**Hand-over after the visit: automatic wall plastering machine**

The customer is a specialist maker of site machines who sells through dealers to small plastering firms. Those firms can't find enough plasterers for flats and renovations. They want a wheeled machine that stands in front of a wall, carries fresh mortar up it and leaves a smooth upright strip. One operator runs it and a helper fills it. Volume is 150 a year. It is a middle-priced machine: cost matters, but not above reliability.

What it has to do:
- Take 50 kg of mortar in one fill and raise it at 150 mm/s.
- Lay strips at least 600 mm wide, 6 to 18 mm thick.
- Serve rooms 2.5 to 3.0 m high. Up to 100 mm above the floor and 50 mm under the ceiling may be finished by hand.
- Leave the wall flat and plumb within 4 mm over 2 m, on floors up to 10 mm/m out of level toward the wall.
- Work in corridors, so take no more than 900 mm out from the wall.
- Pass doorways 800 mm wide and 2,000 mm high.
- Weigh no more than 160 kg empty; two people handle it.
- Run from 230 V single phase, 1,200 W.

Sites are wet and gritty. The machine is splashed with lime and cement all day and hosed down at tap pressure each evening. It needs CE marking. An emergency stop must end all motion and hold the load, and people will plug it into doubtful site sockets.

Dealers do the repairs. The smoothing face, rope or chain, motors and cables must come off with ordinary hand tools.

The maker has a general metal shop with welding, machining and assembly. Suppliers in the region cast, mould, forge, extrude, stamp, print, cut, fold and coat.

# The design

**A heavy head in front of thin legs**

I start with the load. Mortar is 50 kg and I allow 29 kg for the head that carries it, so 79 × 9.81 = 775 N hangs on the lift. The mortar's centre lies about 180 mm in front of whatever guides the head. The wall also pushes back on the trowel; I assume 100 N.

A pump and spray bar would keep the mortar off the machine, but a hose full of setting mortar is one more thing to wash out every evening. I carry the mortar in an open trough: a tilting scoop plate behind, the wall in front, a trowel below. Going up, the head lays mortar; coming down, it smooths.

Can the machine stand free? At 3 m the 100 N push makes 300 N m. Empty, a 125 kg machine with its centre some 200 mm ahead of the wheels resists with 125 × 9.81 × 0.2 = 245 N m, so it rocks. Ballast would use up the mass limit. I brace it against the ceiling instead.

One central mast is cheaper than two. But a 100 N push 300 mm off centre twists the head by 30 N m. On a 50 mm tube that is 600 N across its width; on two masts 500 mm apart it is 60 N. Two masts, then: 50 × 50 × 2 stainless tube, 1,925 mm to the top, bare because rollers would strip any paint.

**One machine for low and high rooms**

A fixed mast for 3.0 m can't enter a 2.5 m room, so 40 mm square extensions slide in the masts on acetal bushes and plugs. A central screw jack lifts the beam that joins them. The rollers now meet a 5 mm step. Sprung rollers would follow it, but they would also let the trowel float. I use two loose sleeves of the mast's own section. The head picks them up at the mast tops and rides on them along the extensions; a pawl on each lets go when it is back in place.

The jack carries the brace (1,840 N), the top frame (230 N) and twice the loaded head (1,550 N), because the lift rope runs over the top beam and both falls pull on it. I rate it at 3,700 N. A Tr20x4 screw at friction 0.1 needs 3,700 N × 9 mm × tan(4.0° + 5.7°) = 5.7 N m, and the gear motor gives 6 N m. Spare is 5 % on a guessed friction: not shown for a loaded head until the torque is measured, or a stronger gear motor fitted. An empty head asks 4.1 N m. At 300 rpm the jack climbs 20 mm/s.

Four sprung pads meet the ceiling. Each spring is pressed 17 mm at 27 N/mm, 459 N, and a switch stops the jack there.

**Plumb on a floor that isn't**

The ceiling bracket slides on two 16 mm rods in bronze-bushed blocks, 50 mm each way. An electric push rod moves the mast tops under the braced bracket until an inclinometer reads zero. Ten mm/m at 3 m needs 30 mm. Drag is about 0.15 × 1,840 = 276 N, plus some 190 N to tip the machine against its own weight and the brace; the rod gives 1,500 N. At the foot, two gauge bolts against the wall set the coat from 5 to 20 mm.

**Lifting**

A winch sits low in the base. A chain would hold grit; rope sheds it and bends freely over sheaves. I take 4 mm rope with a 9.4 kN breaking load, twelve times the hanging load. The drum is 120 mm across and grooved, and holds up to 11.6 turns in one layer.

The rope's centre runs at 62 mm radius, so the rated 2,000 N asks 124 N m. A 750 W motor at 1,400 rpm gives 5.1 N m; through 60:1 at an assumed 60 % that is 184 N m. Rope speed is 1,400 / 60 × 390 mm / 60 = 152 mm/s. A torque limiter slips by 2,300 N if the head snags. A slack-rope switch stops descent if it hangs up.

Eight acetal rollers on sealed bearings guide the head, in rows 190 mm apart. The mortar's moment about the rope, 491 N × 0.142 m = 70 N m, puts about 184 N on a roller.

**The wet end**

The scoop is 2 mm steel, leaning 35° for filling. At the top it stands upright and presses most of the last 300 mm, which the trowel can't reach. If all the mortar bore squarely on half its height, that would be 491 × 0.13 = 64 N m. The 1,500 N actuator has a 70 mm lever at its worst end, about 104 N m. A rubber wiper closes the gap to the trowel, and folding sides close the ends. A link tilts the trowel with the scoop, so its trailing edge always finishes. The 720 × 250 mm face is 1.5 mm stainless on ten studs, so a dealer changes it with a spanner.

**Making 150 a year**

That number repays no moulds or dies for the frame. Beams are sawn tube; top arms, ribs and plates are laser-cut; covers are 1.2 mm folded sheet. Welding jigs set the positions, and pivot holes are drilled in line afterwards. Shafts, sheaves and rollers are turned. Mast bushes and plugs are milled to the measured lot of tube, which costs time but keeps play down. Mild-steel frames and covers are powder coated. Motors, gearbox, bearings, actuators, wheels and switchgear are bought.

**Wiring, building, mending**

Mains goes straight to a 10 A, 30 mA breaker in the base, then up the left strut to the control box. A 24 V harness climbs the right strut to a 19-pole plug at the crossbar, with 8 A contacts for motors of 2 to 2.5 A. Trailing leads serve the head and top frame; both unplug at the crossbar, where the sockets are keyed so that they can't be swapped.

Assembly runs upward: mast frame, jack, chassis and winch, covers, wheels and brakes, extensions, the bench-built head lowered from above, sleeves, top frame, then struts and control box. The rear cover comes off alone to reach drum and gearbox.

**Check against the brief**

- 50 kg at 150 mm/s: rope and winch meet it (152 mm/s). The trough misses it: I estimate 46 kg heaped, one strip at 11 mm. Thicker coats take two fills. Scoop and folding sides 20 mm taller would hold the missing 4 kg, but the scoop's edge would then catch on the upper sheave's pin, and the head, with its top stop lowered to suit, could stand in the way of the top frame as that comes down. Scoop, sheave and stops have to be laid out together.
- Strip width and coat: met, about 640 mm laid between the folding sides (600 asked, 720 mm smoothed) and 5 to 20 mm for 6 to 18.
- Rooms: met, for 2.5 to 3.0 m about 2,420 to 3,190 mm between the jack's switches.
- Hand-finished edges: met, about 83 of 100 mm at the floor and 22 of 50 mm at the ceiling.
- Flat and plumb: to be tested. At 100 N the masts bow just under 2 mm over 3 m, counted as 40 mm tube throughout; roller play adds to that.
- Floor slope: met, 30 of the slide's 50 mm at 3 m.
- Depth: met, about 770 of 900 mm at the thickest coat.
- Doorway: width met at 720 of 800 mm, height missed. Lowered, it stands about 2.4 m; when two people tip it back, the base, 230 mm behind the axle, grounds at 43° with the top still 2.0 m up. Masts 200 mm shorter, with extensions and jack stroke 200 mm longer, must take 200 × cos 43° = 146 mm off that, and the longer screw be checked for buckling.
- Mass: 125 kg is an early estimate; my piece-by-piece sum is nearer 143 kg. Both are below 160; to be weighed. Handling by two isn't shown: the pull to tip it must be worked out.
- Power: winch about 1,070 W in at an assumed 70 %, vibrator and controls some 80 W: 1,150 of 1,200 W, too close on a guess; to be measured. With the jack's 250 W it would be missed, so the controller must lock one out.
- Doubtful sockets: missed as it stands. The machine carries its own 30 mA breaker, but that doesn't cover the supply cord ahead of it. So each machine needs a cord with a 30 mA breaker in its plug, which also checks the earth; it isn't in the model yet.
- Washing down: missed at the mains inlet: IP54 stops splashes, not a hose, so it must be IPX5, and the plumb push rod, still unrated, too. Lime eats bare aluminium: jack foot and scoop rod must be stainless, the ceiling slide's blocks coated. The rest is to be tested. The base is open below for cooling and drainage.
- Emergency stop: to be tested. It cuts every drive, and the winch and jack brakes close, but the scoop's actuator has no brake and must hold by its own friction. It is a type rated to hold its full 1,500 N unpowered: the mortar can ask 64 / 0.07 = 914 N, and more on a taller scoop. The contacts of a single main contactor could weld, so two stand in series, and after a stop the controller takes no start until both have dropped. Whether that is enough belongs to the CE assessment.
- CE marking: missed as it stands; the rest is to be assessed. No catch grips the masts if the rope parts; I rely on the rope's margin, and nobody may stand under the head. A load arrester hung from the top beam must catch it; the jolt on beam and jack has to be worked out.
- Repairs with hand tools: met (nuts, screws, plugs and terminals throughout), though the jack's motor comes off only after its screw is lifted out of the hub.
- Cost: not costed. It must be priced before release, against a figure the customer has yet to name.

The model that follows doesn't yet have the larger trough, the shorter masts, with their longer extensions and screw, the load arrester, the cord or the parts proof against hose and lime. All five hold up its release.

design.py (build123d, millimetres) builds the pieces and their assembly, and ends with product, the parts list, where each made piece names the folder of its shop programs. Its other words: bodies: what moves as one, the first standing still; joins: how the copies of a body hold; joints: a tree, each at 0 in the pose drawn; stops: copies that meet at the end of a range; loops: pins that close a linkage; couples: gears, screws, belts and cables; followers: pushed along until they touch; springs: their two ends; cables: drawn only; order: each copy with the way it comes from, and how far; show: about six seconds of the product at work; bends: pressed aside as the other moves; carries: the load of its use; yearly: how many are made in a year; spec: the ratings, loads, sizes and flows of such a product; drives: what moves each axis; tools: tool points with their payload; unit: two parts of one bought reducer or screw. Part 1 of 6:

FILE: design.py
"""Automatic wall plastering machine. x runs along the wall, y toward it, z up; the masts stand on y = 0."""

from math import acos, atan2, cos, degrees, dist, pi, radians, sin, tan

from build123d import *


RIGHT, LEFT, FRONT, REAR, UP, DOWN = (1, 0, 0), (-1, 0, 0), (0, 1, 0), (0, -1, 0), (0, 0, 1), (0, 0, -1)
SIDES = (-1, 1)  # the left copy comes first
BASE = (Align.CENTER, Align.CENTER, Align.MIN)


def polar(radius, angle):
    return radius * cos(radians(angle)), radius * sin(radians(angle))


def swung(pivot, point, angle):
    """A point (y, z) of a piece that is turned by angle about its pivot."""
    y, z = polar(dist(point, (0, 0)), degrees(atan2(point[1], point[0])) + angle)
    return pivot[0] + y, pivot[1] + z


# Stock
WALL = 2  # wall of the frame tubes
SKIN, SHEET, PLATE, THICK, HEAVY = 1.5, 2, 4, 6, 8  # sheet and plate
SIDE_T, COVER_T = 3, 1.2
CLEAR = {3: 3.4, 4: 4.5, 5: 5.5, 6: 6.6, 8: 9, 10: 11}
PITCH = {3: 0.5, 4: 0.7, 5: 0.8, 6: 1, 8: 1.25, 10: 1.5, 16: 2}
CLINCH = {4: (5.4, 7.9, 2), 5: (6.4, 8.7, 2), 6: (8.7, 11, 4)}  # hole, body, height
RIVET_NUT, RIVET_NUT_LENGTH = 7, 11  # M5, in the walls of tubes
SMALL_NUT, SMALL_NUT_LENGTH = 6, 10  # the same in M4
NUT_SHANK = 3.5  # of a set rivet nut, wall and bulb have no thread
LEAD_IN = 0.5

CEILING = 2900
EXTEND_DOWN, EXTEND_UP = -500, 300  # ceilings of 2400 to 3200
LIFT_UP = 510  # downward the head goes to its buffers
PLUMB = 50
BRAKE_SWING = 25
COAT = 12  # set between 5 and 20

# Mast frame
MAST, MAST_X, MAST_FOOT, MAST_TOP = 50, 250, 90, 1925
MAST_INNER = MAST_X - MAST / 2
BUSH_SCREW, TIP_HOLE = 20, 4.1  # from a tube's end to the screw that keeps its bush, and the hole for its tip
KEEPER_W, KEEPER_H, TUBE_PLAY = 16, 14, 0.3  # that screw's pad, and a spigot's play in a raw tube
DECK_Z, RAIL_H = 200, 50
RAIL_Z = DECK_Z - RAIL_H / 2
FRAME_BOLTS, FRAME_SLEEVE_D, FRAME_SLEEVE_WALL = (-195, -60, 60, 195), 16, 2.5
CROSSBAR, CROSSBAR_Y, CROSSBAR_Z = 30, -33, 1875
CROSSBAR_HALF = MAST_INNER - THICK
STAY_Z = CROSSBAR_Z + CROSSBAR / 2
ARM_X, ARM_LENGTH = 150, 135  # buffer arms
BUFFER_D, BUFFER_H, BUMPER_D, BUMPER_H = 40, 50, 30, 22  # rubber stops
ARM_GAP = 3  # under the arms' bumpers, so that the masts can be plumbed
ARM_Z = ARM_GAP + BUMPER_H + RAIL_H / 2
CLIP_X, CLIP_REACH, CLIP_T = 202, 12, 2.6  # cord clip on the foot beam
INSERT_FLANGE, INSERT_PLUG = 6, 35
GAUGE_BOLT = 100
SENSOR_Z, SENSOR_HOLES = 1525, 150
HANGER_X, HANGER_RING, HANGER_WIRE, HANGER_COLLAR, HANGER_THREAD = -65, 45, 10, 25, 17  # eye bolt DIN 580 M10 under the crossbar
HANGER_NUT, HANGER_NUT_LENGTH = 13, 21  # its rivet nut
HEAD_LEAD_D, CABLE_GRIP_Y, CABLE_GRIP_TOP, CABLE_GRIP_END = 7, 14, -62, -115  # the grip that hangs in it, measured from the eye's seat

# Struts: a thin upper tube, pinned by a bolt and wing nut in the collar of a thicker lower one
LOWER_D, UPPER_D, STRUT_WALL, STRUT_LEAN, STRUT_SPAN = 28, 20, 1.5, 17, 1505
STRUT_END, STRUT_FLAT = 15, 55
LOWER_LENGTH, STRUT_COLLAR_D, STRUT_COLLAR_H = 410, 36, 30
STRUT_SPIGOT, STRUT_LAP, STRUT_DRAIN = 30, 65, 100
UPPER_START = LOWER_LENGTH + STRUT_COLLAR_H - STRUT_LAP
UPPER_LENGTH = STRUT_SPAN + 2 * STRUT_END - UPPER_START
STRUT_SLEEVE, TIES, HARNESS_D, HARNESS_ANGLE, TIE_PLAY = 10, (330, 570, 810), 10, -40, 0.5
STRUT_X = MAST_INNER + STRUT_WALL
STRUT_TOP = (-57, 1880)
STRUT_FOOT = swung(STRUT_TOP, (0, -STRUT_SPAN), -STRUT_LEAN)

# Base
BASE_HALF, BASE_FRONT, BASE_REAR, BASE_BOTTOM, BASE_TOP = 245, -72, -520, 152, 480
LID_BREAK, LID_SLOPE = -300, 20
LID_REAR_Z = BASE_TOP - (LID_BREAK - BASE_REAR) * tan(radians(LID_SLOPE))
RAIL_W, REAR_TUBE_W = 30, 20
RAIL_OUT = BASE_HALF - COVER_T
RAIL_IN = RAIL_OUT - RAIL_W
RAIL_FRONT, RAIL_REAR = -MAST / 2, BASE_REAR + COVER_T
FLOOR_Z = DECK_Z + PLATE
SIDE_SCREWS = [(y, RAIL_Z) for y in (-110, -220, -390)]
FRONT_FLANGE, FRONT_SCREW_Y = 27, BASE_FRONT - 16
FRONT_SCREWS = [(FRONT_SCREW_Y, z) for z in (250, 430)]
LID_SCREWS = (-180, 0, 180)
REAR_FLANGE, REAR_TOP = 25, LID_REAR_Z - COVER_T / cos(radians(LID_SLOPE))
REAR_SCREW = (BASE_HALF - 13, 365)
SLOPE_LENGTH = (LID_BREAK - BASE_REAR) / cos(radians(LID_SLOPE))
SLOPE_SCREWS = [(x, 14 - SLOPE_LENGTH) for x in LID_SCREWS]
LID_GLAND = (-212, 100)  # across, and down the slope
INLET, INLET_HOLES = (-348, 365), 46
BREAKER, BREAKER_HOLES, BREAKER_W, BREAKER_H = (-160, 390), 116, 54, 100  # in the right side
GROMMETS = [(CLIP_X - CLIP_REACH, 222), (0, 315)]
HOOD_W, HOOD_Y, HOOD_TOP, HOOD_BOTTOM, COWL_D = 166, -12, 428, 285, 156  # over the winch motor's cowl
BASE_JUNCTION, TERMINAL_SIZE, TERMINAL_HOLES = (20, -320), (160, 110, 70), 182
TERMINAL_GLANDS, TERMINAL_GLAND_Z, TERMINAL_GLAND = (-30, 0, 30, 60), 40, 22  # along each side, and how far they stand out
FLOOR_EARTH, SIDE_EARTH, LID_EARTH, EARTH_D = (-20, -480), (-270, 365), (50, -200), 5

# Wheels and parking brakes
WHEEL_D, WHEEL_W, RIM_D, WHEEL_X, AXLE_Y, SPOKES = 340, 66, 200, 292, -290, 5
AXLE_Z = WHEEL_D / 2
HUB_W, AXLE_D, AXLE_START, AXLE_END = 46, 24, RAIL_IN - 3, 5
BEARINGS = {3200: (10, 17.7, 30, 14), 6202: (15, 21.4, 35, 11), 6204: (20, 28.6, 47, 14)}  # bore, inner ring, outside, width
CIRCLIPS = {20: (19, 2.6, 1.2), 25: (23.9, 3, 1.2)}  # DIN 471: groove, back, thickness
E_GROOVE, E_CLIP_D, E_CLIP_T = 12, 23, 1.3  # DIN 6799
BRAKE_Y, LEVER_LEAN, LEVER_LENGTH = -488, 23, 295
BOSS_D, BOSS_LENGTH, BOSS_FACE = 20, 36, BASE_HALF + 1
SHOE_D, SHOE_LENGTH, SHOE_CRANK, SHOE_ANGLE = 16, 70, 30, 54  # 4.5 into the tyre, and 6 clear when off
LATCH_RADIUS, LATCH_THREAD, LATCH_PITCH, LATCH_PIN, LATCH_STROKE = 200, 12, 1.5, 6, 6  # indexing plunger that locks the lever on and off
LATCH_HOLES = [swung((BRAKE_Y, RAIL_Z), (0, LATCH_RADIUS), swing - LEVER_LEAN) for swing in (0, BRAKE_SWING)]
STOP_RADIUS, STOP_D, STOP_LENGTH, STOP_PLAY = 45, 12, 42, 0.4
RAIL_NUTS = [y for y, _ in SIDE_SCREWS]
HANDLE_D, HANDLE_START, HANDLE_END, HANDLE_FLAT, HANDLE_HOLES = 12, 253, 455, 42, (265, 285)
GRIP_START, GRIP_BORE = 325, HANDLE_D - 0.4

# Winch: 750 W, 1400 rpm, 60:1, 150 mm/s at the rope; the gearbox's torque limiter slips at 2000 to 2300 N
ROPE_D = 4
DRUM_D, DRUM_W, DRUM_BORE, DRUM_BEVEL, FLANGE_D = 120, 70, 113, 2, 150
DRUM_LEAD, DRUM_GROOVE, DRUM_ROOT = 5, 1.5, 1.7  # the rope's groove: lead, depth and width at the root, with flanks at 45 degrees
ROPE_TURNS, ROPE_ANCHOR = 9, 6  # 2.9 to 11.6 turns over the ranges of lift and extension
ROPE_R = (DRUM_D + ROPE_D) / 2
ROPE_X = 2 * ROPE_R
DRUM_X = ROPE_X - 42  # the working turns lie 22 each side of the lower sheave, a fleet angle of 3 degrees
GEAR_FOOT, GEAR_CENTRES, GEAR_FLANGE, GEAR_HUB, GEAR_CLUTCH, GEAR_RATIO = 72, 63, 95, 56, 76, 60  # NMRVL063
GEAR_HOLES = [(x, y) for x in (-42.5, 42.5) for y in (-50, 50)]
MOTOR_HOLES, MOTOR_LENGTH = [polar(50, a) for a in range(45, 360, 90)], 305  # IEC 80 B14 with a brake
WINCH_X, WINCH_Y, WINCH_Z = -120, -435, FLOOR_Z + GEAR_FOOT
SHAFT_D, JOURNAL_D, KEY_W, KEY_H, KEY_LENGTH, KEY_DEPTH = 30, 25, 8, 7, 60, 4  # DIN 6885 A key
PILLOW_X, PILLOW_H, PILLOW_W, PILLOW_BACK, PILLOW_HOLES = 186, 36.5, 34, 14, 105  # UCP205
SHAFT_ENDS = (WINCH_X - GEAR_HUB - 5, WINCH_X + GEAR_CLUTCH, PILLOW_X - PILLOW_BACK, PILLOW_X - PILLOW_BACK + PILLOW_W + 2)
PILLOW_SCREW = (PILLOW_W - PILLOW_BACK - 4, 0, JOURNAL_D / 2)
SHEAVE_D, SHEAVE_RIM, SHEAVE_W, SHEAVE_HUB, SHEAVE_BORE, SHEAVE_HOLE = 136, 12, 24, 46, 32, 25
SHEAVE_SEAT = BEARINGS[6202][2] - 0.02  # press fit, N7
GROOVE_R, GROOVE_FLANK = 2.25, 20
SHIM, FORK_PLAY = 1, 1  # a welded fork is that much wider than the sheave and its shims, and its pin that much longer
SHEAVE_GAP = SHEAVE_W + 2 * SHIM + FORK_PLAY
PIN_D, PIN_HEAD_D, PIN_HEAD, PIN_END = 15, 22, 3, 3
PIN_GRIP = SHEAVE_GAP + 2 * PLATE + FORK_PLAY
GUARD_D, GUARD_BOTTOM, TUBES_TOP = SHEAVE_GAP, 335, 1900
SLACK, SLACK_W, SLACK_L, SLACK_H, SLACK_HOLES = (165, -155), 30, 60, 24, [(-10, -40), (10, -40)]  # slack-rope switch, from its shaft
SLACK_AXIS, SLACK_REACH, SLACK_ROLLER, SLACK_SWING = 15, 35, 18, 35

# Jack: 250 W, 3000 rpm, 10:1, Tr20x4, 20 mm/s, 3700 N: the brace (1840), the top frame (230) and twice the loaded head (1550)
JACK_BASE = DECK_Z + HEAVY
JACK_BOLTS = [(x, y) for x in (-50, 68) for y in (-11, 11)]
JACK_CASE_H, JACK_WORM_X, JACK_WORM_Z, JACK_MOTOR_D = 64, 32, 37, 70
JACK_FOOT_Z = JACK_BASE + JACK_CASE_H
FOOT_D, FOOT_FLANGE, FOOT_NECK, FOOT_H, FOOT_LEDGE, FOOT_BORE = 70, 6, 47, 55, 25, 26
FOOT_HOLES = [polar(28.5, a) for a in range(45, 360, 90)]
HUB_PIN_Z, TUBE_SCREW_Z = 11, 42  # above the foot's underside
HUB_D, HUB_BORE, HUB_H, HUB_PIN = 24, 14, 18, 5  # the gear motor's hollow shaft and its cross pin
JACK_TUBE_D, JACK_TUBE_WALL, ROD_D = 35, 1.5, 28
SCREW_D, SCREW_LEAD, NUT_FLANGE, NUT_SPIGOT, NUT_THREAD = 20, 4, 45, 20, 25
NUT_Z = JACK_FOOT_Z + FOOT_LEDGE - EXTEND_DOWN
SCREW_TOP = NUT_Z + NUT_FLANGE + NUT_SPIGOT + EXTEND_UP
MAGNET_Z, REED_EARLY = 38, 10  # the magnet in the nut trips a reed switch that far ahead of each end
REED_W, REED_H, REED_L = 12, 10, 28
REEDS = (NUT_Z + MAGNET_Z + EXTEND_DOWN + REED_EARLY, NUT_Z + MAGNET_Z + EXTEND_UP - REED_EARLY)
GUIDE_D, GUIDE_H, GUIDE_BORE = 23.6, 8, 6.1
JACK_TOP, JACK_BUSH_D, JACK_BUSH_SKIRT, JACK_BUSH_GUIDE = 1910, 47, 14, 16
SEAT_D, SEAT_SPIGOT, SEAT_BOLT = 38, 32, 16  # the rod's seat under the top beam

# Extensions, sleeves and top frame
EXTENSION, EXTENSION_BOTTOM = 40, 1230
BUSH_FLANGE, BUSH_SPIGOT, BUSH_SLIDE = 6, 30, 0.4
PLUG_FLANGE, PLUG_VENT = 20, 20
SEAM_DEPTH, SEAM_W, PLUG_RELIEF = 0.8, 8, 22  # room for the seam and the weld roots inside a tube
SLEEVE_LIFT, SLEEVE_LENGTH, COLLAR_DROP = 10, 256, 10
SLEEVE_Z = MAST_TOP + 2 * BUSH_FLANGE + SLEEVE_LIFT
SLEEVE_TOP = SLEEVE_Z + SLEEVE_LENGTH
BEAM, BEAM_HALF, BEAM_TOP = 40, 312, 2847
BEAM_Z, BEAM_BOTTOM = BEAM_TOP - BEAM / 2, BEAM_TOP - BEAM
SOCKET, SOCKET_WALL, SOCKET_BOLT_Z = 45, 2.3, 2760
SOCKET_Z = SLEEVE_TOP + BUSH_FLANGE + LIFT_UP + 3
SHEAVE_Z, ROPE_Y = BEAM_TOP - 6 - SHEAVE_D / 2, BEAM / 2 + PLATE + SHEAVE_GAP / 2
ROD_TOP = BEAM_BOTTOM - THICK
TOP_ARM_IN, TOP_ARM_OUT, TOP_ARM_LENGTH = 35, 127, 180
STAY_D, STAY_LENGTH, STAY_LEAN, STAY_ROOT = 10, 180, 38, (-90, -57)  # leads the top frame's cable down beside the left pole; from the beam's underside
TOP_LEAD_D, STAY_TIES = 6, (85, 150)
BRACE_D, BRACE_X, COLLAR_Z, COLLAR_D, COLLAR_H = 8, 170, 2620, 37, 30
BRACE_RUN = (BRACE_X - COLLAR_D / 2, BEAM_BOTTOM - COLLAR_Z)
BRACE_LENGTH, BRACE_ANGLE = dist(BRACE_RUN, (0, 0)), degrees(atan2(*BRACE_RUN))

# Ceiling bracket
BRACKET_HALVES, BRACKET_Y, PAD_H = (305, 330), -130, 10  # the rear beam comes first
BRACKET_Z = CEILING - PAD_H - BEAM / 2
BLOCK_LENGTH, BLOCK_AXIS, BLOCK_HOLES = 44, 19, [(x, y) for x in (-18, 18) for y in (-17, 17)]  # SC16 housing
RUNG_LENGTH = BLOCK_LENGTH + 2 * PLUMB
DECK_HALF, PAD_X, PAD_Y = 130, 265, 45
EDGE_GUARDS, EDGE_GUARD_L, EDGE_GUARD_LEG, EDGE_GUARD_T = (-270, -110, 110, 270), 50, 14, 3
FEELER_X = 22
PADS = [(x, BRACKET_Y + y) for x in (-PAD_X, PAD_X) for y in (-PAD_Y, PAD_Y)]
PAD_D, CUP_D, CUP_TOP, PAD_TRAVEL, PAD_STEM = 28, 30, 4, 7, 60  # a sprung pad's travel each way from the brace
SPRING_D, SPRING_BORE, SPRING_FITTED = 25, 12.5, BEAM - WALL - CUP_TOP  # ISO 10243, 51 free, 27 N/mm: four brace with 1840 N
CUP_H = BEAM - WALL - PAD_TRAVEL
FEELER_PRESSED = 4  # the switch that feels the ceiling trips at 2, and the jack runs on 2
GUIDE_ROD_D, GUIDE_X, GUIDE_Z = 16, 100, BEAM_TOP + BLOCK_AXIS
GUIDE_GRIP = (RUNG_LENGTH + FORK_PLAY) / 2 + BEAM
PLUMB_X, PLUMB_HOLES, PLUMB_NOSE, PLUMB_EYE = -55, 46, 22, 10

# Head; heights are measured from its underside
HEAD_Z, HEAD_HALF, HEAD_H, HEAD_REAR, HEAD_FRONT = 1905, 325, 230, -116, 186
HEAD_INNER = HEAD_HALF - SIDE_T
HEAD_BEAM_W, HEAD_BEAM_H, HEAD_BEAM_Y, HEAD_BEAM_TOP = 40, 80, 92, 85
ROLLER_D, ROLLER_FLANGE_D, ROLLER_FLANGE, ROLLER_LENGTH, ROLLER_RECESS = 38, 48, 5.5, 33, 8
ROLLER_BORE, ROLLER_RECESS_D, ROLLER_SPACER = BEARINGS[3200][2] - 0.08, 25, 13  # the bearing is pressed in up to a shoulder
ROLLER_SIDE, ROLLER_SET = 0.75, 1  # flange to mast, and how far a rear roller can be set each way
ROLLERS = [(s * (MAST + ROLLER_D + 0.2) / 2, z) for z in (70, 260) for s in SIDES]
ROLLER_X = MAST_X + MAST / 2 + ROLLER_SIDE + ROLLER_FLANGE - ROLLER_LENGTH
CHEEK_X = ROLLER_X + ROLLER_RECESS + BEARINGS[3200][3] + ROLLER_SPACER
CHEEK_TOP = SLEEVE_TOP - COLLAR_DROP - HEAD_Z
SWITCH_W, SWITCH_T, SWITCH_H, SWITCH_TIP, SWITCH_HOLES = 36, 20, 40, 120, [(-10, 10), (10, 10)]
SWITCH_TRIP, SWITCH_TRAVEL = 30, 35  # pressed so far at the head's rubber stop, which leaves 28 to brake in; the winch needs 12
STRIKER_TOP = BEAM_TOP - SWITCH_TIP + SWITCH_TRIP - LIFT_UP - HEAD_Z
HORN_TOP, BUMPER_X = BEAM_BOTTOM - BUMPER_H - LIFT_UP - HEAD_Z, 290
BUFFER_TOP = ARM_Z + RAIL_H / 2 + BUFFER_H
LIFT_DOWN = BUFFER_TOP - (HEAD_Z + HEAD_BEAM_TOP - HEAD_BEAM_H)
LOW_SWITCH_Z, FEELER_Z = BUFFER_TOP + SWITCH_TRIP - SWITCH_TIP, CEILING + FEELER_PRESSED - SWITCH_TIP
HEAD_JUNCTION_X, BAR_JUNCTION_X, JUNCTION_HOLES, JUNCTION_FLOOR = -140, -174, 28, 3
JUNCTION_SIZE, JUNCTION_PLUGS, JUNCTION_PLUG = (56, 28, 20), [(end, y) for end in SIDES for y in (-7, 7)], 24
BAR_JUNCTION_SIZE, BAR_OUTLETS = (76, 30, 32), {"top": -27, "inclinometer": 0, "head": 27}
M23_D, M23_MATED = 26, 66  # the upper harness's M23 plug, and how far it stands out with its socket
ROPE_EYE_Z, ROPE_EYE_R, FORK_GRIP, FORK_LENGTH = 200, 11, 20, 75
FAIRLEAD_Z, FAIRLEAD_W, FAIRLEAD_HOLE, FAIRLEAD_ARM = 290, 24, 10, (52, 66)
RIB_X = HEAD_INNER - SHEET - 1.5 - THICK / 2
RIB_INNER, SCOOP_HALF = RIB_X - THICK / 2, RIB_X + THICK / 2 + 0.5
PIVOT_SHOULDER, PIVOT_WASHER = 12, (13, 20, 2)
PIVOT_BORE = 14  # seat of a flanged plastic bush
PAWL_X, PAWL_Y, PAWL_Z = MAST_INNER - THICK - 0.5 - PLATE / 2, 36, SLEEVE_Z + BUSH_SCREW  # the sleeve's latch
CATCH_Y, CATCH_Z, CATCH_W, PAWL_BITE, PAWL_PLAY, PAWL_SWING = 30, 12, 20, 4.5, 2, 10
SPACER = 5  # fills out the standard shoulder screws of pawl and link

# Scoop; its own z runs up the plate, its own y toward the mortar
HINGE, SCOOP_LEAN = (197, 217), 35  # it tips through the same angle, to stand upright
SCOOP_FACE, SCOOP_KNEE, SCOOP_TOP = 29.5, -2, 262  # upright, its face lies in the plane of the coat
LIP_ANGLE, LIP_LENGTH = 65, 38  # the lip is folded back, and carries the rubber strip that wipes the trowel's top
SEAL_T, SEAL_START, SEAL_BAR_W, SEAL_LINE, SEAL_SCREWS = 3, 12, 16, 22, range(-294, 295, 98)  # measured down the lip
SCOOP_T, STIFFENER, STIFFENER_WALL, SCOOP_STIFFENER_Z = 2, 30, 1.5, 163
SCOOP_BACK = SCOOP_FACE - SCOOP_T
CRANK = polar(20, 140)
VIBRATOR_X, VIBRATOR_Z, VIBRATOR_HOLES = -110, 88, [(x, z) for x in (-45, 45) for z in (-36, 36)]
PUSH_X, PUSH_STROKE, LUG_H, LUG_GAP, EYE_D = 70, 55, 22, 21, 8  # the whole stroke gives the scoop's swing
PUSH_BASE = (HEAD_BEAM_Y, HEAD_BEAM_TOP + LUG_H)
PUSH_TIP = swung(HINGE, (SCOOP_BACK - STIFFENER - LUG_H, SCOOP_STIFFENER_Z), SCOOP_LEAN)

# Folding sides, measured from the scoop's hinge as they stand raised
FLAP_SWING, FLAP_FRONT, FLAP_TOP, FLAP_HUB, FLAP_PLAY = 100, 27, 255, 18, 0.3
FLAP_STOP, FLAP_LATCH, FLAP_ANGLE = 20, 38, 138  # stop screw and latch stand on one radius
FLAP_THREAD, FLAP_PITCH, FLAP_PIN, FLAP_REACH, FLAP_STROKE = 8, 0.75, 5, 3, 4  # indexing plunger
FLAP_STOP_AT, FLAP_LATCH_AT = [swung(HINGE, (radius, 0), FLAP_ANGLE) for radius in (FLAP_STOP, FLAP_LATCH)]

# Trowel
TROWEL_W, TROWEL_H, TROWEL_PIVOT, TROWEL_LEAN, TROWEL_FACE = 720, 250, (190, 70), 3, 30
TROWEL_BACK = TROWEL_FACE - SKIN - SHEET
TROWEL_ARM, TROWEL_STIFFENER_Z = (-95, 50), -55
TROWEL_EDGE, TROWEL_LEDGE = TROWEL_H / 2 - 3, 40  # the back's top flange
STUDS = [(x, z) for x in range(-332, 333, 166) for z in (-95, 95)]
WALL_Y = swung(TROWEL_PIVOT, (TROWEL_FACE, -TROWEL_H / 2), TROWEL_LEAN)[0] + COAT
LINK_LOW, LINK_HIGH = swung(TROWEL_PIVOT, TROWEL_ARM, TROWEL_LEAN), swung(HINGE, CRANK, SCOOP_LEAN)
LINK_LENGTH, LINK_SLEEVE, LINK_AF, LINK_THREAD = dist(LINK_LOW, LINK_HIGH), 80, 14, 20

# Control box; its own y runs up the struts, its own z toward the operator
BOX_W, BOX_H, BOX_DEPTH, BOX_DOWN, BOX_STRUT_Z = 2 * STRUT_X - UPPER_D, 270, 90, 935, 80
BOX_BOLTS, LIP_SCREWS, LIP_SCREW_Z, LIP = (-100, 100), (-120, 120), 79, 24
GASKET_W, GASKET_T, GASKET_GAP = 10, 5, 3.3
PANEL_Z = BOX_DEPTH + GASKET_GAP + SHEET
BAIL_X, BAIL_SPAN, BAIL_H, BAIL_R, BAIL_THREAD = 196, 166, 50, 18, 13
DEVICE_D, GLAND_D = 22, 20
LAMPS = [(x, y) for x in (70, 150) for y in (52, 86)]
SELECTORS = [(-145, y) for y in (18, 52, 86)]
BUTTONS, STOP_BUTTON = [(-50, -95), (50, -95)], (150, -95)
DISPLAY_Y, DISPLAY_W, DISPLAY_H, DISPLAY_HOLES = -30, 96, 60, 84
KEY_SWITCH = (-45, 38)  # in the right wall
LOW_GLAND, HIGH_GLAND = (-185, 42), (185, 45)
DIN_Y, DIN_SCREWS, DIN_H, DIN_START = -45, (-203, 165), 7.5, -186  # EN 60715 rail
CONTACTOR_W, DRIVER_W, TERMINALS_W, END_STOP_W = 45, 90, 60, 8
SUPPLY, SUPPLY_HOLES = (-95, 66), [(x, y) for x in (-75, 75) for y in (-25, 25)]
BOARD, BOARD_W, BOARD_H, BOARD_T, STANDOFF = (115, 62), 160, 100, 1.6, 8
BOARD_HOLES = [(x, y) for x in (-75, 0, 75) for y in (-45, 45)]
BOARD_PLUGS = {"supply": (-55, -42), "drives": (22, -42), "coils": (-57, 43), "lamps": (-20, 43), "panel": (-18, 33), "display": (18, 43), "sensors": (55, 43)}
BOX_EARTH, PANEL_EARTH = (100, -110), (90, -100)


# ---------------------------------------------------------------- features

def rod(d, length, way, *spots, mode=Mode.ADD):
    """Round stock or a boss, from each spot along way."""
    with Locations(*[Plane(spot, z_dir=way) for spot in spots]):
        Cylinder(d / 2, length, align=BASE, mode=mode)


def drill(d, depth, way, *spots):
    rod(d, depth, way, *spots, mode=Mode.SUBTRACT)


def tap_blind(d, thread, way, *spots):
    """A tapped hole, drilled three pitches deeper than its thread."""
    drill(d, thread, way, *spots)
    drill(round(d - PITCH[d], 1), thread + 3 * PITCH[d], way, *spots)


def block(x0, x1, y0, y1, z0, z1, mode=Mode.ADD):
    with Locations((x0, y0, z0)):
        Box(x1 - x0, y1 - y0, z1 - z0, align=Align.MIN, mode=mode)


def holes(d, *spots):
    """Holes in the sketch at hand."""
    with Locations(*spots):
        Circle(d / 2, mode=Mode.SUBTRACT)


def outline(radius, *corners, mode=Mode.ADD):
    """A polygon with rounded corners in the sketch at hand."""
    with BuildSketch(mode=Mode.PRIVATE) as shape:
        Polygon(*corners, align=None)
        if radius:
            fillet(shape.vertices(), radius)
    add(shape.sketch, mode=mode)


def box_tube(plane, w, h, length, wall=WALL):
    """Rectangular tube from plane along its normal."""
    with BuildSketch(plane) as section:
        RectangleRounded(w, h, 2 * wall)
        RectangleRounded(w - 2 * wall, h - 2 * wall, wall, mode=Mode.SUBTRACT)
    extrude(section.sketch, amount=length)


def round_tube(d, wall, length):
    rod(d, length, UP, (0, 0, 0))
    drill(d - 2 * wall, length, UP, (0, 0, 0))


def bent_line(corners, radius):
    """Straights and tangent arcs, in the line at hand."""
    start, *knees, end = map(Vector, corners)
    for knee, onward in zip(knees, knees[1:] + [end]):
        before, after = (knee - start).normalized(), (onward - knee).normalized()
        setback = radius * tan(radians(before.get_angle(after)) / 2)
        Line(start, knee - before * setback)
        start = knee + after * setback
        RadiusArc(knee - before * setback, start, -radius)
    Line(start, end)


def folded(plane, t, *corners):
    """Section of sheet bent on a radius of t; the corners are those of its outside, counter-clockwise."""
    inward = [Vector(a[1] - b[1], b[0] - a[0]).normalized() for a, b in zip(corners, corners[1:])]
    inside = [Vector(corner) + (m + n) * t / (1 + m.dot(n)) for corner, m, n in zip(corners, inward[:1] + inward, inward + inward[-1:])]
    with BuildSketch(plane) as section:
        with BuildLine():
            bent_line(corners, 2 * t)
            bent_line(inside, t)
            Line(corners[0], inside[0])
            Line(corners[-1], inside[-1])
        make_face()
    return section.sketch


def turned(*corners, axis=Axis.Z, mode=Mode.ADD):
    """A half section of (diameter, length) corners, revolved."""
    with BuildSketch(Plane(origin=(0, 0, 0), x_dir=axis.direction, z_dir=UP if axis != Axis.Z else FRONT)) as section:
        Polygon(*[(along, d / 2) for d, along in corners], align=None)
    revolve(section.sketch, axis, mode=mode)


def hexagon(across_flats, z0, z1, mode=Mode.ADD):
    with BuildSketch(Plane.XY.offset(z0)) as section:
        RegularPolygon(across_flats / 2, 6, major_radius=False)
    extrude(section.sketch, amount=z1 - z0, mode=mode)


def square(side, radius, z0, z1, mode=Mode.ADD):
    with BuildSketch(Plane.XY.offset(z0)) as section:
        RectangleRounded(side, side, radius)
    extrude(section.sketch, amount=z1 - z0, mode=mode)


def pressed_end(d, wall, z, flat, way):
    """The end at z of a tube (of a rod, if wall is 0) pressed flat across x, and its run-out to the round."""
    thick, wide = (2 * wall, pi * (d - wall) / 2 + wall) if wall else (0.4 * d, 1.96 * d)
    block(-thick / 2, thick / 2, -wide / 2, wide / 2, *sorted((z, z + way * flat)))
    with BuildSketch(Plane.XY.offset(z + way * flat)) as shut:
        Rectangle(thick, wide)
    with BuildSketch(Plane.XY.offset(z + way * (flat + 1.2 * d))) as full:
        Circle(d / 2)
    loft([shut.sketch, full.sketch], ruled=True)

# ---------------------------------------------------------------- mast frame, TIG welded

def make_mast():
    length = MAST_TOP - MAST_FOOT
    with BuildPart() as p:
        box_tube(Plane.XY, MAST, MAST, length)
        drill(CLEAR[4], WALL, LEFT, (MAST / 2, 0, length - BUSH_SCREW))
    return p.part


def make_keeper_pad():
    # Gives the bush's screw its thread
    with BuildPart() as p:
        with BuildSketch():
            RectangleRounded(KEEPER_W, KEEPER_H, 2)
            holes(4, (0, 0))
        extrude(amount=THICK)
    return p.part


def make_foot_beam():
    with BuildPart() as p:
        box_tube(Plane.YZ.offset(-MAST_INNER), MAST, RAIL_H, 2 * MAST_INNER)
        drill(CLEAR[10], WALL, REAR, *[(x, MAST / 2, 0) for x in FRAME_BOLTS])
        drill(FRAME_SLEEVE_D + 0.2, WALL, FRONT, *[(x, -MAST / 2, 0) for x in FRAME_BOLTS])
        drill(SMALL_NUT, WALL, DOWN, (CLIP_X, 0, RAIL_H / 2))
    return p.part


def make_frame_sleeve():
    # Locates the chassis on the foot beam, and keeps the bolt from crushing the two tubes
    with BuildPart() as p:
        round_tube(FRAME_SLEEVE_D, FRAME_SLEEVE_WALL, MAST + RAIL_W - 2 * WALL)
    return p.part


def make_buffer_arm():
    """Carries a buffer, a gauge bolt and, on the right, the lower limit switch; a bumper under it catches the machine if it tips toward the wall."""
    y = HEAD_BEAM_Y - MAST / 2
    with BuildPart() as p:
        box_tube(Plane.XZ.offset(-ARM_LENGTH), MAST, RAIL_H, ARM_LENGTH)
        drill(RIVET_NUT, RAIL_H, DOWN, (0, y, RAIL_H / 2))
        drill(SMALL_NUT, WALL, LEFT, *[(MAST / 2, y + across, LOW_SWITCH_Z + up - ARM_Z) for across, up in SWITCH_HOLES])
    return p.part


def make_arm_post():
    # Holds the buffer arm just off the floor, so that the trowel comes down to the skirting
    with BuildPart() as p:
        box_tube(Plane.XY, MAST, MAST, RAIL_Z - ARM_Z)
    return p.part


# Seats of the jack and of the lower sheave, in front of the base
def make_jack_plate():
    with BuildPart() as p:
        with BuildSketch():
            outline(4, (-62, -20), (80, -20), (80, 20), (-62, 20))
            holes(6, *JACK_BOLTS)
        extrude(amount=HEAVY)
    return p.part


def make_sheave_cheek():
    """Holds the lower sheave's pin and the foot of the rope guard."""
    pin = (ROPE_Y - ROPE_R, WINCH_Z - DECK_Z)
    with BuildPart() as p:
        with BuildSketch(Plane.YZ):
            outline(3, (-23, 0), (23, 0), (50, 60), (50, 170), (24, 170), (-46, 96), (-46, 60))
            holes(PIN_D + 0.2, pin)
        extrude(amount=PLATE / 2, both=True)
    return p.part


def make_rope_keeper():
    """Lies half a rope's thickness under the lower sheave, so that a slack rope stays in its groove."""
    with BuildPart() as p:
        with BuildSketch():
            RectangleRounded(SHEAVE_GAP - 0.6, 26, 2)
        extrude(amount=THICK)
    return p.part


def make_crossbar():
    with BuildPart() as p:
        box_tube(Plane.YZ.offset(-CROSSBAR_HALF), CROSSBAR, CROSSBAR, 2 * CROSSBAR_HALF)
        drill(SMALL_NUT, WALL, REAR, *[(BAR_JUNCTION_X + s * JUNCTION_HOLES / 2, CROSSBAR / 2, 0) for s in SIDES])
        drill(HANGER_NUT, WALL, UP, (HANGER_X, 0, -CROSSBAR / 2))
        drill(CLEAR[4], WALL, UP, (160, 0, -CROSSBAR / 2))  # vent
    return p.part


def make_crossbar_lug():
    with BuildPart() as p:
        with BuildSketch(Plane.YZ):
            outline(6, (-72, -22), (14, -22), (14, 20), (-72, 20))
            holes(CLEAR[8], (STRUT_TOP[0], STRUT_TOP[1] - CROSSBAR_Z))
        extrude(amount=THICK / 2, both=True)
    return p.part


def make_tube_stay():
    """Steadies the jack tube and the rope guard at the crossbar."""
    with BuildPart() as p:
        with BuildSketch():
            outline(5, (-28, -42), (ROPE_X + 22, -42), (ROPE_X + 22, 56), (ROPE_X - 22, 56), (ROPE_X - 22, 23), (-28, 23))
            holes(JACK_TUBE_D + 0.4, (0, 0))
            holes(GUARD_D + 0.2, (ROPE_X, ROPE_Y))
        extrude(amount=PLATE)
    return p.part


def make_rope_guard():
    with BuildPart() as p:
        round_tube(GUARD_D, SKIN, TUBES_TOP - GUARD_BOTTOM)
    return p.part


def make_sensor_pad():
    """Its welds lie over the slide plug's relief."""
    with BuildPart() as p:
        with BuildSketch(Plane.YZ):
            RectangleRounded(PLUG_RELIEF, SENSOR_HOLES + 28, 4)
            holes(5, *[(0, s * SENSOR_HOLES / 2) for s in SIDES])
        extrude(amount=THICK)
    return p.part


def make_lower_strut():
    pressed = STRUT_FLAT + 1.2 * LOWER_D
    with BuildPart() as p:
        rod(LOWER_D, LOWER_LENGTH - pressed, UP, (0, 0, pressed))
        pressed_end(LOWER_D, STRUT_WALL, 0, STRUT_FLAT, 1)
        drill(LOWER_D - 2 * STRUT_WALL, LOWER_LENGTH - pressed, UP, (0, 0, pressed))
        drill(CLEAR[8], LOWER_D, RIGHT, (-LOWER_D / 2, 0, STRUT_END))
        drill(CLEAR[4], LOWER_D, RIGHT, (-LOWER_D / 2, 0, STRUT_DRAIN))  # drain
    return p.part


def make_upper_strut():
    """Carries one side of the control box."""
    full = UPPER_LENGTH - STRUT_FLAT - 1.2 * UPPER_D
    with BuildPart() as p:
        round_tube(UPPER_D, STRUT_WALL, full)
        pressed_end(UPPER_D, STRUT_WALL, UPPER_LENGTH, STRUT_FLAT, -1)
        drill(STRUT_SLEEVE + 0.2, UPPER_D, RIGHT, *[(-UPPER_D / 2, 0, UPPER_LENGTH - STRUT_END - BOX_DOWN + y) for y in BOX_BOLTS])
        drill(CLEAR[6], UPPER_D, RIGHT, (-UPPER_D / 2, 0, STRUT_LAP - STRUT_COLLAR_H / 2))
        drill(CLEAR[8], UPPER_D, RIGHT, (-UPPER_D / 2, 0, UPPER_LENGTH - STRUT_END))
    return p.part


def strut_collar_profiles():
    """Spigot and bore, each from the spigot's tip."""
    spigot, bore = LOWER_D - 2 * STRUT_WALL - TUBE_PLAY, UPPER_D + TUBE_PLAY
    return ([(spigot - 2, -STRUT_SPIGOT), (spigot, 1 - STRUT_SPIGOT), (spigot, 0), (STRUT_COLLAR_D - 2, 0), (STRUT_COLLAR_D, 1)],
            [(bore + 2 * LEAD_IN, -STRUT_SPIGOT), (bore, LEAD_IN - STRUT_SPIGOT), (bore, STRUT_COLLAR_H - LEAD_IN)])


def make_strut_collar():
    """Its spigot is welded in the lower tube; the upper tube is bolted in its bore."""
    outside, bore = strut_collar_profiles()
    with BuildPart() as p:
        turned(*outside, (STRUT_COLLAR_D, STRUT_COLLAR_H - 1), (STRUT_COLLAR_D - 2, STRUT_COLLAR_H), (bore[0][0], STRUT_COLLAR_H), *reversed(bore))
        drill(CLEAR[6], STRUT_COLLAR_D, RIGHT, (-STRUT_COLLAR_D / 2, 0, STRUT_COLLAR_H / 2))
    return p.part


# ---------------------------------------------------------------- chassis, MIG welded, and base covers

def make_chassis_rail():
    """Drilled through, so that one piece serves left and right."""
    with BuildPart() as p:
        box_tube(Plane.XZ.offset(-RAIL_FRONT), RAIL_W, RAIL_H, RAIL_FRONT - RAIL_REAR)
        drill(AXLE_D + 0.25, RAIL_W, LEFT, (RAIL_W / 2, AXLE_Y, AXLE_Z - RAIL_Z))
        drill(BOSS_D + 0.25, RAIL_W, LEFT, (RAIL_W / 2, BRAKE_Y, 0))
        drill(STOP_D + 0.25, RAIL_W, LEFT, (RAIL_W / 2, BRAKE_Y + STOP_RADIUS, 0))
        drill(RIVET_NUT, RAIL_W, LEFT, *[(RAIL_W / 2, y, 0) for y in RAIL_NUTS])
    return p.part


def make_front_tube():
    with BuildPart() as p:
        box_tube(Plane.YZ.offset(-RAIL_IN), RAIL_W, RAIL_H, 2 * RAIL_IN)
        drill(FRAME_SLEEVE_D + 0.2, WALL, REAR, *[(x, RAIL_W / 2, 0) for x in FRAME_BOLTS])
        drill(CLEAR[10], WALL, FRONT, *[(x, -RAIL_W / 2, 0) for x in FRAME_BOLTS])
    return p.part


def make_rear_tube():
    with BuildPart() as p:
        box_tube(Plane.YZ.offset(-RAIL_IN), REAR_TUBE_W, RAIL_H, 2 * RAIL_IN)
        drill(RIVET_NUT, WALL, FRONT, *[(x, -REAR_TUBE_W / 2, 0) for x in LID_SCREWS])
    return p.part


def make_floor_plate():
    """Open under the motors, for cooling air and to drain; two tongues carry the terminal box and the slack-rope switch."""
    (x, y), edge = SLACK, SLACK[0] - SLACK_W / 2 - 1
    with BuildPart() as p:
        with BuildSketch():
            outline(5, (-233, -512), (233, -512), (233, -48), (-233, -48))
            outline(10, (-205, -345), (-20, -345), (-20, -218), (60, -218), (60, -370), (205, -370), (205, y - 55), (edge, y - 55), (edge, y + 15), (205, y + 15), (205, -78), (-205, -78),
                    mode=Mode.SUBTRACT)
            with Locations((DRUM_X + DRUM_W / 2, WINCH_Y)):
                RectangleRounded(DRUM_W + 2 * PLATE + 6, 70, 8, mode=Mode.SUBTRACT)
            holes(CLEAR[8], *[(WINCH_X + a, WINCH_Y + b) for a, b in GEAR_HOLES])
            holes(CLEAR[10], *[(PILLOW_X, WINCH_Y + s * PILLOW_HOLES / 2) for s in SIDES])
            holes(4, *[(BASE_JUNCTION[0], BASE_JUNCTION[1] + s * TERMINAL_HOLES / 2) for s in SIDES], *[(x + a, y + b) for a, b in SLACK_HOLES])
            holes(EARTH_D, FLOOR_EARTH)
        extrude(amount=PLATE)
    return p.part


def make_strut_post():
    height = STRUT_FOOT[1] - FLOOR_Z
    with BuildPart() as p:
        with BuildSketch(Plane.YZ):
            Polygon((-13, 0), (30, 0), (13, height - 45), (13, height), (-13, height), align=None)
            with Locations((0, height)):
                Circle(13)
            holes(CLEAR[8], (0, height))
        extrude(amount=THICK / 2, both=True)
    return p.part


def axle_profile():
    """A stub axle, from its tip inward: a 6204 seat and the shoulder behind it."""
    seat, tip = BEARINGS[6204][0], WHEEL_X + HUB_W / 2 + AXLE_END
    shoulder = WHEEL_X - HUB_W / 2
    return [(seat - 2, tip), (seat, tip - 1), (seat, shoulder), (AXLE_D, shoulder)]


def make_axle():
    end = axle_profile()
    groove, _, thick = CIRCLIPS[20]
    with BuildPart() as p:
        turned((0, end[0][1]), *end, (AXLE_D, AXLE_START), (0, AXLE_START), axis=Axis.X)
        x0, x1 = WHEEL_X + HUB_W / 2, WHEEL_X + HUB_W / 2 + thick + 0.1
        turned((groove, x0), (AXLE_D, x0), (AXLE_D, x1), (groove, x1), axis=Axis.X, mode=Mode.SUBTRACT)
    return p.part


def make_brake_boss():
    with BuildPart() as p:
        rod(BOSS_D, BOSS_LENGTH, UP, (0, 0, 0))
        chamfer(p.edges().filter_by(GeomType.CIRCLE), LEAD_IN)
        drill(10, BOSS_LENGTH, UP, (0, 0, 0))
    return p.part


def make_stop_pin():
    with BuildPart() as p:
        rod(STOP_D, STOP_LENGTH, UP, (0, 0, 0))
        chamfer(p.edges().filter_by(GeomType.CIRCLE), LEAD_IN)
    return p.part


def base_side(inlet):
    face, low, high = COVER_T / 2, FLOOR_Z + 10, REAR_SCREW[1] + 20
    rear_top = (RAIL_REAR, REAR_TOP + COVER_T * tan(radians(LID_SLOPE)))
    crease = (LID_BREAK + COVER_T * tan(radians(LID_SLOPE / 2)), BASE_TOP - COVER_T)
    with BuildPart() as p:
        with BuildSketch(Plane.YZ):
            outline(2, (RAIL_REAR, BASE_BOTTOM), (BASE_FRONT, BASE_BOTTOM), (BASE_FRONT, BASE_TOP - COVER_T), crease, rear_top)
            holes(CLEAR[5], *SIDE_SCREWS, *FRONT_SCREWS)
            holes(STOP_D + 6, (BRAKE_Y + STOP_RADIUS, RAIL_Z))
            holes(AXLE_D + 6, (AXLE_Y, AXLE_Z))
            holes(BOSS_D + 6, (BRAKE_Y, RAIL_Z))
            holes(LATCH_PIN + 0.5, *LATCH_HOLES)
            if inlet:
                with Locations(INLET):
                    RectangleRounded(32, 25, 1, mode=Mode.SUBTRACT)  # IEC 60320 C20
                holes(CLINCH[4][0], *[(INLET[0] + s * INLET_HOLES / 2, INLET[1]) for s in SIDES])
                holes(EARTH_D, SIDE_EARTH)
            else:
                with Locations(BREAKER):
                    RectangleRounded(BREAKER_W + 1, BREAKER_H + 1, 2, mode=Mode.SUBTRACT)
                holes(CLINCH[4][0], *[(BREAKER[0], BREAKER[1] + s * BREAKER_HOLES / 2) for s in SIDES])
        extrude(amount=face, both=True)
        block(-face, face, RAIL_REAR, RAIL_REAR + 3 * COVER_T, low - 2, high + 2, mode=Mode.SUBTRACT)  # bend reliefs
        flange = folded(Plane.XY.offset(low), COVER_T, (face - REAR_FLANGE, RAIL_REAR), (face, RAIL_REAR), (face, RAIL_REAR + 4 * COVER_T))
        extrude(flange, amount=high - low)
        drill(CLINCH[5][0], COVER_T, FRONT, (face + REAR_SCREW[0] - BASE_HALF, RAIL_REAR, REAR_SCREW[1]))
        if inlet:
            mirror(about=Plane.YZ, mode=Mode.REPLACE)
    return p.part


def make_left_base_side():
    return base_side(inlet=True)


def make_right_base_side():
    return base_side(inlet=False)


def make_base_front():
    bottom, top, back = FLOOR_Z + 1, BASE_TOP - COVER_T, BASE_FRONT - FRONT_FLANGE
    with BuildPart() as p:
        walls = folded(Plane.XY.offset(bottom), COVER_T, (RAIL_OUT, back), (RAIL_OUT, BASE_FRONT), (-RAIL_OUT, BASE_FRONT), (-RAIL_OUT, back))
        extrude(walls, amount=top - bottom - 4 * COVER_T)
        ledge = folded(Plane.YZ, COVER_T, (BASE_FRONT, top - 20), (BASE_FRONT, top), (back, top))
        extrude(ledge, amount=RAIL_OUT - 4 * COVER_T, both=True)
        with BuildSketch(Plane.XZ.offset(-BASE_FRONT)):
            with Locations((JACK_WORM_X, bottom)):
                RectangleRounded(JACK_MOTOR_D + 6, 2 * (JACK_BASE + JACK_WORM_Z + JACK_MOTOR_D / 2 + 3 - bottom), 30)
            with Locations((ROPE_X, bottom)):
                RectangleRounded(SHEAVE_W, 254, 8)
            with Locations((WINCH_X, bottom)):
                SlotCenterToCenter(2 * (WINCH_Z + GEAR_CENTRES - bottom), COWL_D + 4, rotation=90)  # the motor's cowl stands through
            with Locations(*GROMMETS):
                Circle(6)
        extrude(amount=COVER_T, mode=Mode.SUBTRACT)
        for s in SIDES:
            drill(CLINCH[5][0], COVER_T, (-s, 0, 0), *[(s * RAIL_OUT, y, z) for y, z in FRONT_SCREWS])
        drill(CLINCH[5][0], COVER_T, DOWN, *[(x, FRONT_SCREW_Y, top) for x in LID_SCREWS])
    return p.part


def make_motor_hood():
    # Keeps falling mortar and the hose from the motor's air intake
    with BuildPart() as p:
        extrude(folded(Plane.YZ, COVER_T, (HOOD_Y, HOOD_BOTTOM), (HOOD_Y, HOOD_TOP), (BASE_FRONT, HOOD_TOP)), amount=HOOD_W / 2, both=True)
    return p.part

SLOPE = Plane((0, LID_BREAK, BASE_TOP), x_dir=RIGHT, z_dir=(0, *polar(1, 90 + LID_SLOPE)))


def make_base_rear():
    """Comes off alone, to reach the drum and the gearbox."""
    half, (run_y, run_z) = LID_SCREWS[-1] + 25, polar(REAR_FLANGE, LID_SLOPE)
    with BuildPart() as p:
        extrude(folded(Plane.YZ, COVER_T, (BASE_REAR + run_y, REAR_TOP + run_z), (BASE_REAR, REAR_TOP), (BASE_REAR, BASE_BOTTOM)), amount=half, both=True)
        for s in SIDES:
            block(*sorted((s * half, s * BASE_HALF)), BASE_REAR, RAIL_REAR, BASE_BOTTOM, REAR_TOP)
            block(*sorted((s * half, s * (half + 2))), BASE_REAR, RAIL_REAR, REAR_TOP - 3 * COVER_T, REAR_TOP, mode=Mode.SUBTRACT)  # bend relief
        drill(CLEAR[5], COVER_T, FRONT, *[(x, BASE_REAR, RAIL_Z) for x in LID_SCREWS], *[(s * REAR_SCREW[0], BASE_REAR, REAR_SCREW[1]) for s in SIDES])
        drill(CLINCH[5][0], 2 * COVER_T, -SLOPE.z_dir, *[SLOPE.from_local_coords(spot) for spot in SLOPE_SCREWS])
    return p.part


def make_base_lid():
    """Its notches are open to the rear, so that it slides off the strut posts with the struts in place."""
    post = (STRUT_FOOT[0] + 1 - LID_BREAK) / cos(radians(LID_SLOPE))
    with BuildPart() as p:
        section = folded(Plane.YZ, COVER_T, (BASE_FRONT, BASE_TOP), (LID_BREAK, BASE_TOP), (BASE_REAR, LID_REAR_Z))
        extrude(section, amount=BASE_HALF, both=True)
        with BuildSketch(SLOPE):
            with Locations(*[(s * (MAST_INNER - THICK / 2), -SLOPE_LENGTH) for s in SIDES]):
                RectangleRounded(THICK + 2, 2 * (SLOPE_LENGTH + post + 17), 1)
            with Locations(*SLOPE_SCREWS):
                Circle(CLEAR[5] / 2)
            with Locations((LID_GLAND[0], -LID_GLAND[1])):
                Circle(GLAND_D / 2 + 0.25)
        extrude(amount=-COVER_T, mode=Mode.SUBTRACT)
        drill(CLEAR[5], COVER_T, DOWN, *[(x, FRONT_SCREW_Y, BASE_TOP) for x in LID_SCREWS])
        drill(EARTH_D, COVER_T, DOWN, (*LID_EARTH, BASE_TOP))
    return p.part


def make_brake_lever():
    """The curved slot rides on the stop pin; at each of its ends the latch drops into a hole in the base's side."""
    short = degrees(STOP_PLAY / STOP_RADIUS)
    first, last = LEVER_LEAN - short, LEVER_LEAN - BRAKE_SWING + short
    with BuildPart() as p:
        with BuildSketch(Plane.YZ):
            Circle(24)
            with Locations(polar(SHOE_CRANK, SHOE_ANGLE)):
                Circle(15)
            outline(5, (-22, 0), (20, 0), (13, LEVER_LENGTH), (-13, LEVER_LENGTH))
            with BuildLine(mode=Mode.PRIVATE) as track:
                CenterArc((0, 0), STOP_RADIUS, first, last - first)
            SlotArc(track.wire(), STOP_D + 15)
            outline(0, (0, 0), *[polar(STOP_RADIUS, a) for a in (last - 12, (first + last) / 2, first + 12)])
            SlotArc(track.wire(), STOP_D + 2 * STOP_PLAY, mode=Mode.SUBTRACT)
            holes(PIVOT_BORE, (0, 0))
            holes(SHOE_D + 0.3, polar(SHOE_CRANK, SHOE_ANGLE))
            holes(LATCH_THREAD, (0, LATCH_RADIUS))
            holes(5, *[(0, z) for z in HANDLE_HOLES])
        extrude(amount=THICK / 2, both=True)
    return p.part


def make_brake_shoe():
    with BuildPart() as p:
        rod(SHOE_D, SHOE_LENGTH, UP, (0, 0, 0))
        chamfer(p.edges().filter_by(GeomType.CIRCLE), 1)
    return p.part


def make_lever_handle():
    pressed = HANDLE_FLAT + 1.2 * HANDLE_D
    with BuildPart() as p:
        rod(HANDLE_D, HANDLE_END - HANDLE_START - pressed, UP, (0, 0, HANDLE_START + pressed))
        pressed_end(HANDLE_D, 0, HANDLE_START, HANDLE_FLAT, 1)
        drill(CLEAR[5], HANDLE_D, RIGHT, *[(-HANDLE_D / 2, 0, z) for z in HANDLE_HOLES])
    return p.part


# ---------------------------------------------------------------- winch and sheaves

def shaft_profiles():
    """The gearbox journal and the bearing journal, each from its tip inward."""
    left, gear, bearing, right = SHAFT_ENDS
    return ([(JOURNAL_D - 2, left), (JOURNAL_D, left + 1), (JOURNAL_D, gear), (SHAFT_D, gear)],
            [(JOURNAL_D - 2, right), (JOURNAL_D, right - 1), (JOURNAL_D, bearing), (SHAFT_D, bearing)])


def make_drum_shaft():
    left, right = shaft_profiles()
    groove, _, thick = CIRCLIPS[JOURNAL_D]
    x1 = WINCH_X - GEAR_HUB
    with BuildPart() as p:
        turned((0, left[0][1] + 3.5), (4, left[0][1]), *left, *reversed(right), (0, right[0][1]), axis=Axis.X)  # with a centre hole
        turned((groove, x1), (SHAFT_D, x1), (SHAFT_D, x1 - thick - 0.1), (groove, x1 - thick - 0.1), axis=Axis.X, mode=Mode.SUBTRACT)
        with BuildSketch(Plane.XY.offset(JOURNAL_D / 2 - KEY_DEPTH)), Locations((WINCH_X, 0)):
            SlotOverall(KEY_LENGTH, KEY_W)
        extrude(amount=KEY_H, mode=Mode.SUBTRACT)
    return p.part


def make_drum_flange():
    with BuildPart() as p:
        with BuildSketch():
            Circle(FLANGE_D / 2)
            holes(SHAFT_D + 0.3, (0, 0))
            with PolarLocations(37, 4):
                Circle(16, mode=Mode.SUBTRACT)  # to reach the rope's end stop
        extrude(amount=PLATE)
    return p.part


def make_drum_barrel():
    """A right-hand groove lays the rope in one layer; the ends are bevelled for the flanges' welds."""
    outside, root, crest = DRUM_D + 2 * DRUM_GROOVE, DRUM_D / 2, DRUM_D / 2 + DRUM_GROOVE + 0.1
    foot, mouth = DRUM_ROOT / 2, DRUM_ROOT / 2 + crest - root
    with BuildSketch(Plane.XZ) as section:
        Polygon((root, -foot), (crest, -mouth), (crest, mouth), (root, foot), align=None)
    with BuildPart() as turn:
        sweep(section.sketch, Helix(DRUM_LEAD, DRUM_LEAD, root), is_frenet=True)
    with BuildPart() as p:
        turned((DRUM_BORE, 0), (outside - 2 * DRUM_BEVEL, 0), (outside, DRUM_BEVEL), (outside, DRUM_W - DRUM_BEVEL), (outside - 2 * DRUM_BEVEL, DRUM_W), (DRUM_BORE, DRUM_W))
        for k in range(-2, DRUM_W // DRUM_LEAD):
            with Locations(Pos(0, 0, ROPE_ANCHOR + (k + 0.25) * DRUM_LEAD) * Rot(0, 0, 90)):
                add(turn.part, mode=Mode.SUBTRACT)
        drill(ROPE_D + 0.5, 10, LEFT, (crest, 0, ROPE_ANCHOR))  # the rope's end goes through
    return p.part


def make_bearing_stool():
    height, half = GEAR_FOOT - PILLOW_H, 25
    with BuildPart() as p:
        extrude(folded(Plane.XZ, PLATE, (half, 0), (half, height), (-half, height), (-half, 0)), amount=70, both=True)
        drill(CLEAR[10], PLATE, DOWN, *[(0, s * PILLOW_HOLES / 2, height) for s in SIDES])
    return p.part


def make_sheave():
    seat, width = SHEAVE_SEAT, BEARINGS[6202][3]
    hub, rim = SHEAVE_W / 2, SHEAVE_RIM / 2
    half = [(SHEAVE_BORE, hub - width), (seat, hub - width), (seat, hub - LEAD_IN), (seat + 2 * LEAD_IN, hub), (SHEAVE_HUB, hub), (SHEAVE_HUB, rim), (SHEAVE_D - 1, rim), (SHEAVE_D, rim - LEAD_IN)]
    centre = DRUM_D / 2 + GROOVE_R
    drop, wide = GROOVE_R * sin(radians(GROOVE_FLANK)), GROOVE_R * cos(radians(GROOVE_FLANK))
    mouth = wide + (SHEAVE_D / 2 + 1 - centre + drop) * tan(radians(GROOVE_FLANK))
    with BuildPart() as p:
        turned(*half, *[(d, -z) for d, z in reversed(half)])
        with BuildSketch(Plane.XZ):
            Polygon((centre - drop, -wide), (SHEAVE_D / 2 + 1, -mouth), (SHEAVE_D / 2 + 1, mouth), (centre - drop, wide), align=None)
            with Locations((centre, 0)):
                Circle(GROOVE_R)
        revolve(axis=Axis.Z, mode=Mode.SUBTRACT)
        drill(SHEAVE_HOLE, SHEAVE_RIM, DOWN, *[(*polar(42, a), rim) for a in range(0, 360, 60)])
    return p.part


def pin_profile():
    """From the tip to the head."""
    tip = -PIN_GRIP - E_CLIP_T - PIN_END
    return [(PIN_D - 2, tip), (PIN_D, tip + 1), (PIN_D, 0), (PIN_HEAD_D, 0)]


def make_sheave_pin():
    shank = pin_profile()
    groove = (-PIN_GRIP, -PIN_GRIP - E_CLIP_T - 0.05)
    with BuildPart() as p:
        turned((0, shank[0][1]), *shank, (PIN_HEAD_D, PIN_HEAD - LEAD_IN), (PIN_HEAD_D - 2 * LEAD_IN, PIN_HEAD), (0, PIN_HEAD))
        turned((E_GROOVE, groove[0]), (PIN_HEAD_D, groove[0]), (PIN_HEAD_D, groove[1]), (E_GROOVE, groove[1]), mode=Mode.SUBTRACT)
    return p.part


# ---------------------------------------------------------------- jack

def foot_profiles():
    """Outside and bore of the jack's foot, each from the top down."""
    seat = JACK_TUBE_D + 0.2
    return ([(FOOT_NECK - 2, FOOT_H), (FOOT_NECK, FOOT_H - 1), (FOOT_NECK, FOOT_FLANGE), (FOOT_D, FOOT_FLANGE)],
            [(seat + 2, FOOT_H), (seat, FOOT_H - 1), (seat, FOOT_LEDGE), (FOOT_BORE, FOOT_LEDGE), (FOOT_BORE, 0)])


def make_jack_foot():
    outside, bore = foot_profiles()
    with BuildPart() as p:
        turned(*outside, (FOOT_D, 0), *reversed(bore))
        drill(CLEAR[5], FOOT_FLANGE, DOWN, *[(x, y, FOOT_FLANGE) for x, y in FOOT_HOLES])
        drill(CLEAR[6], FOOT_NECK, REAR, (0, FOOT_NECK / 2, HUB_PIN_Z))  # to drive the hub's pin in and out
        for s in SIDES:
            drill(5, FOOT_NECK / 4, (-s, 0, 0), (s * FOOT_NECK / 2, 0, TUBE_SCREW_Z))
    return p.part


def make_jack_tube():
    length = JACK_TOP - JACK_FOOT_Z - FOOT_LEDGE
    with BuildPart() as p:
        round_tube(JACK_TUBE_D, JACK_TUBE_WALL, length)
        drill(CLEAR[3], 2 * JACK_TUBE_WALL, LEFT, (JACK_TUBE_D / 2, 0, length - JACK_BUSH_SKIRT / 2))
    return p.part


def make_jack_rod():
    foot = NUT_Z + NUT_FLANGE
    with BuildPart() as p:
        round_tube(ROD_D, WALL, ROD_TOP - foot)
        drill(NUT_THREAD, NUT_SPIGOT + 2, UP, (0, 0, 0))  # M25 x 1
        drill(CLEAR[8], ROD_D, LEFT, (ROD_D / 2, 0, ROD_TOP - SEAT_BOLT - foot))
    return p.part


def seat_profile():
    """From the spigot's tip to the flange."""
    spigot = ROD_D - 2 * WALL - TUBE_PLAY
    return [(spigot - 2, -SEAT_SPIGOT), (spigot, 1 - SEAT_SPIGOT), (spigot, 0), (SEAT_D, 0)]


def make_rod_seat():
    """Spreads the jack's thrust into the top beam's side walls."""
    with BuildPart() as p:
        turned((0, -SEAT_SPIGOT), *seat_profile(), (SEAT_D, THICK), (0, THICK))
        drill(CLEAR[8], ROD_D, LEFT, (ROD_D / 2, 0, -SEAT_BOLT))
    return p.part


def jack_bush_profile():
    """The bore, from the skirt's mouth to the guide."""
    skirt = JACK_TUBE_D + TUBE_PLAY
    return [(skirt + 2 * LEAD_IN, -JACK_BUSH_SKIRT), (skirt, LEAD_IN - JACK_BUSH_SKIRT), (skirt, 0), (ROD_D + TUBE_PLAY, 0)]
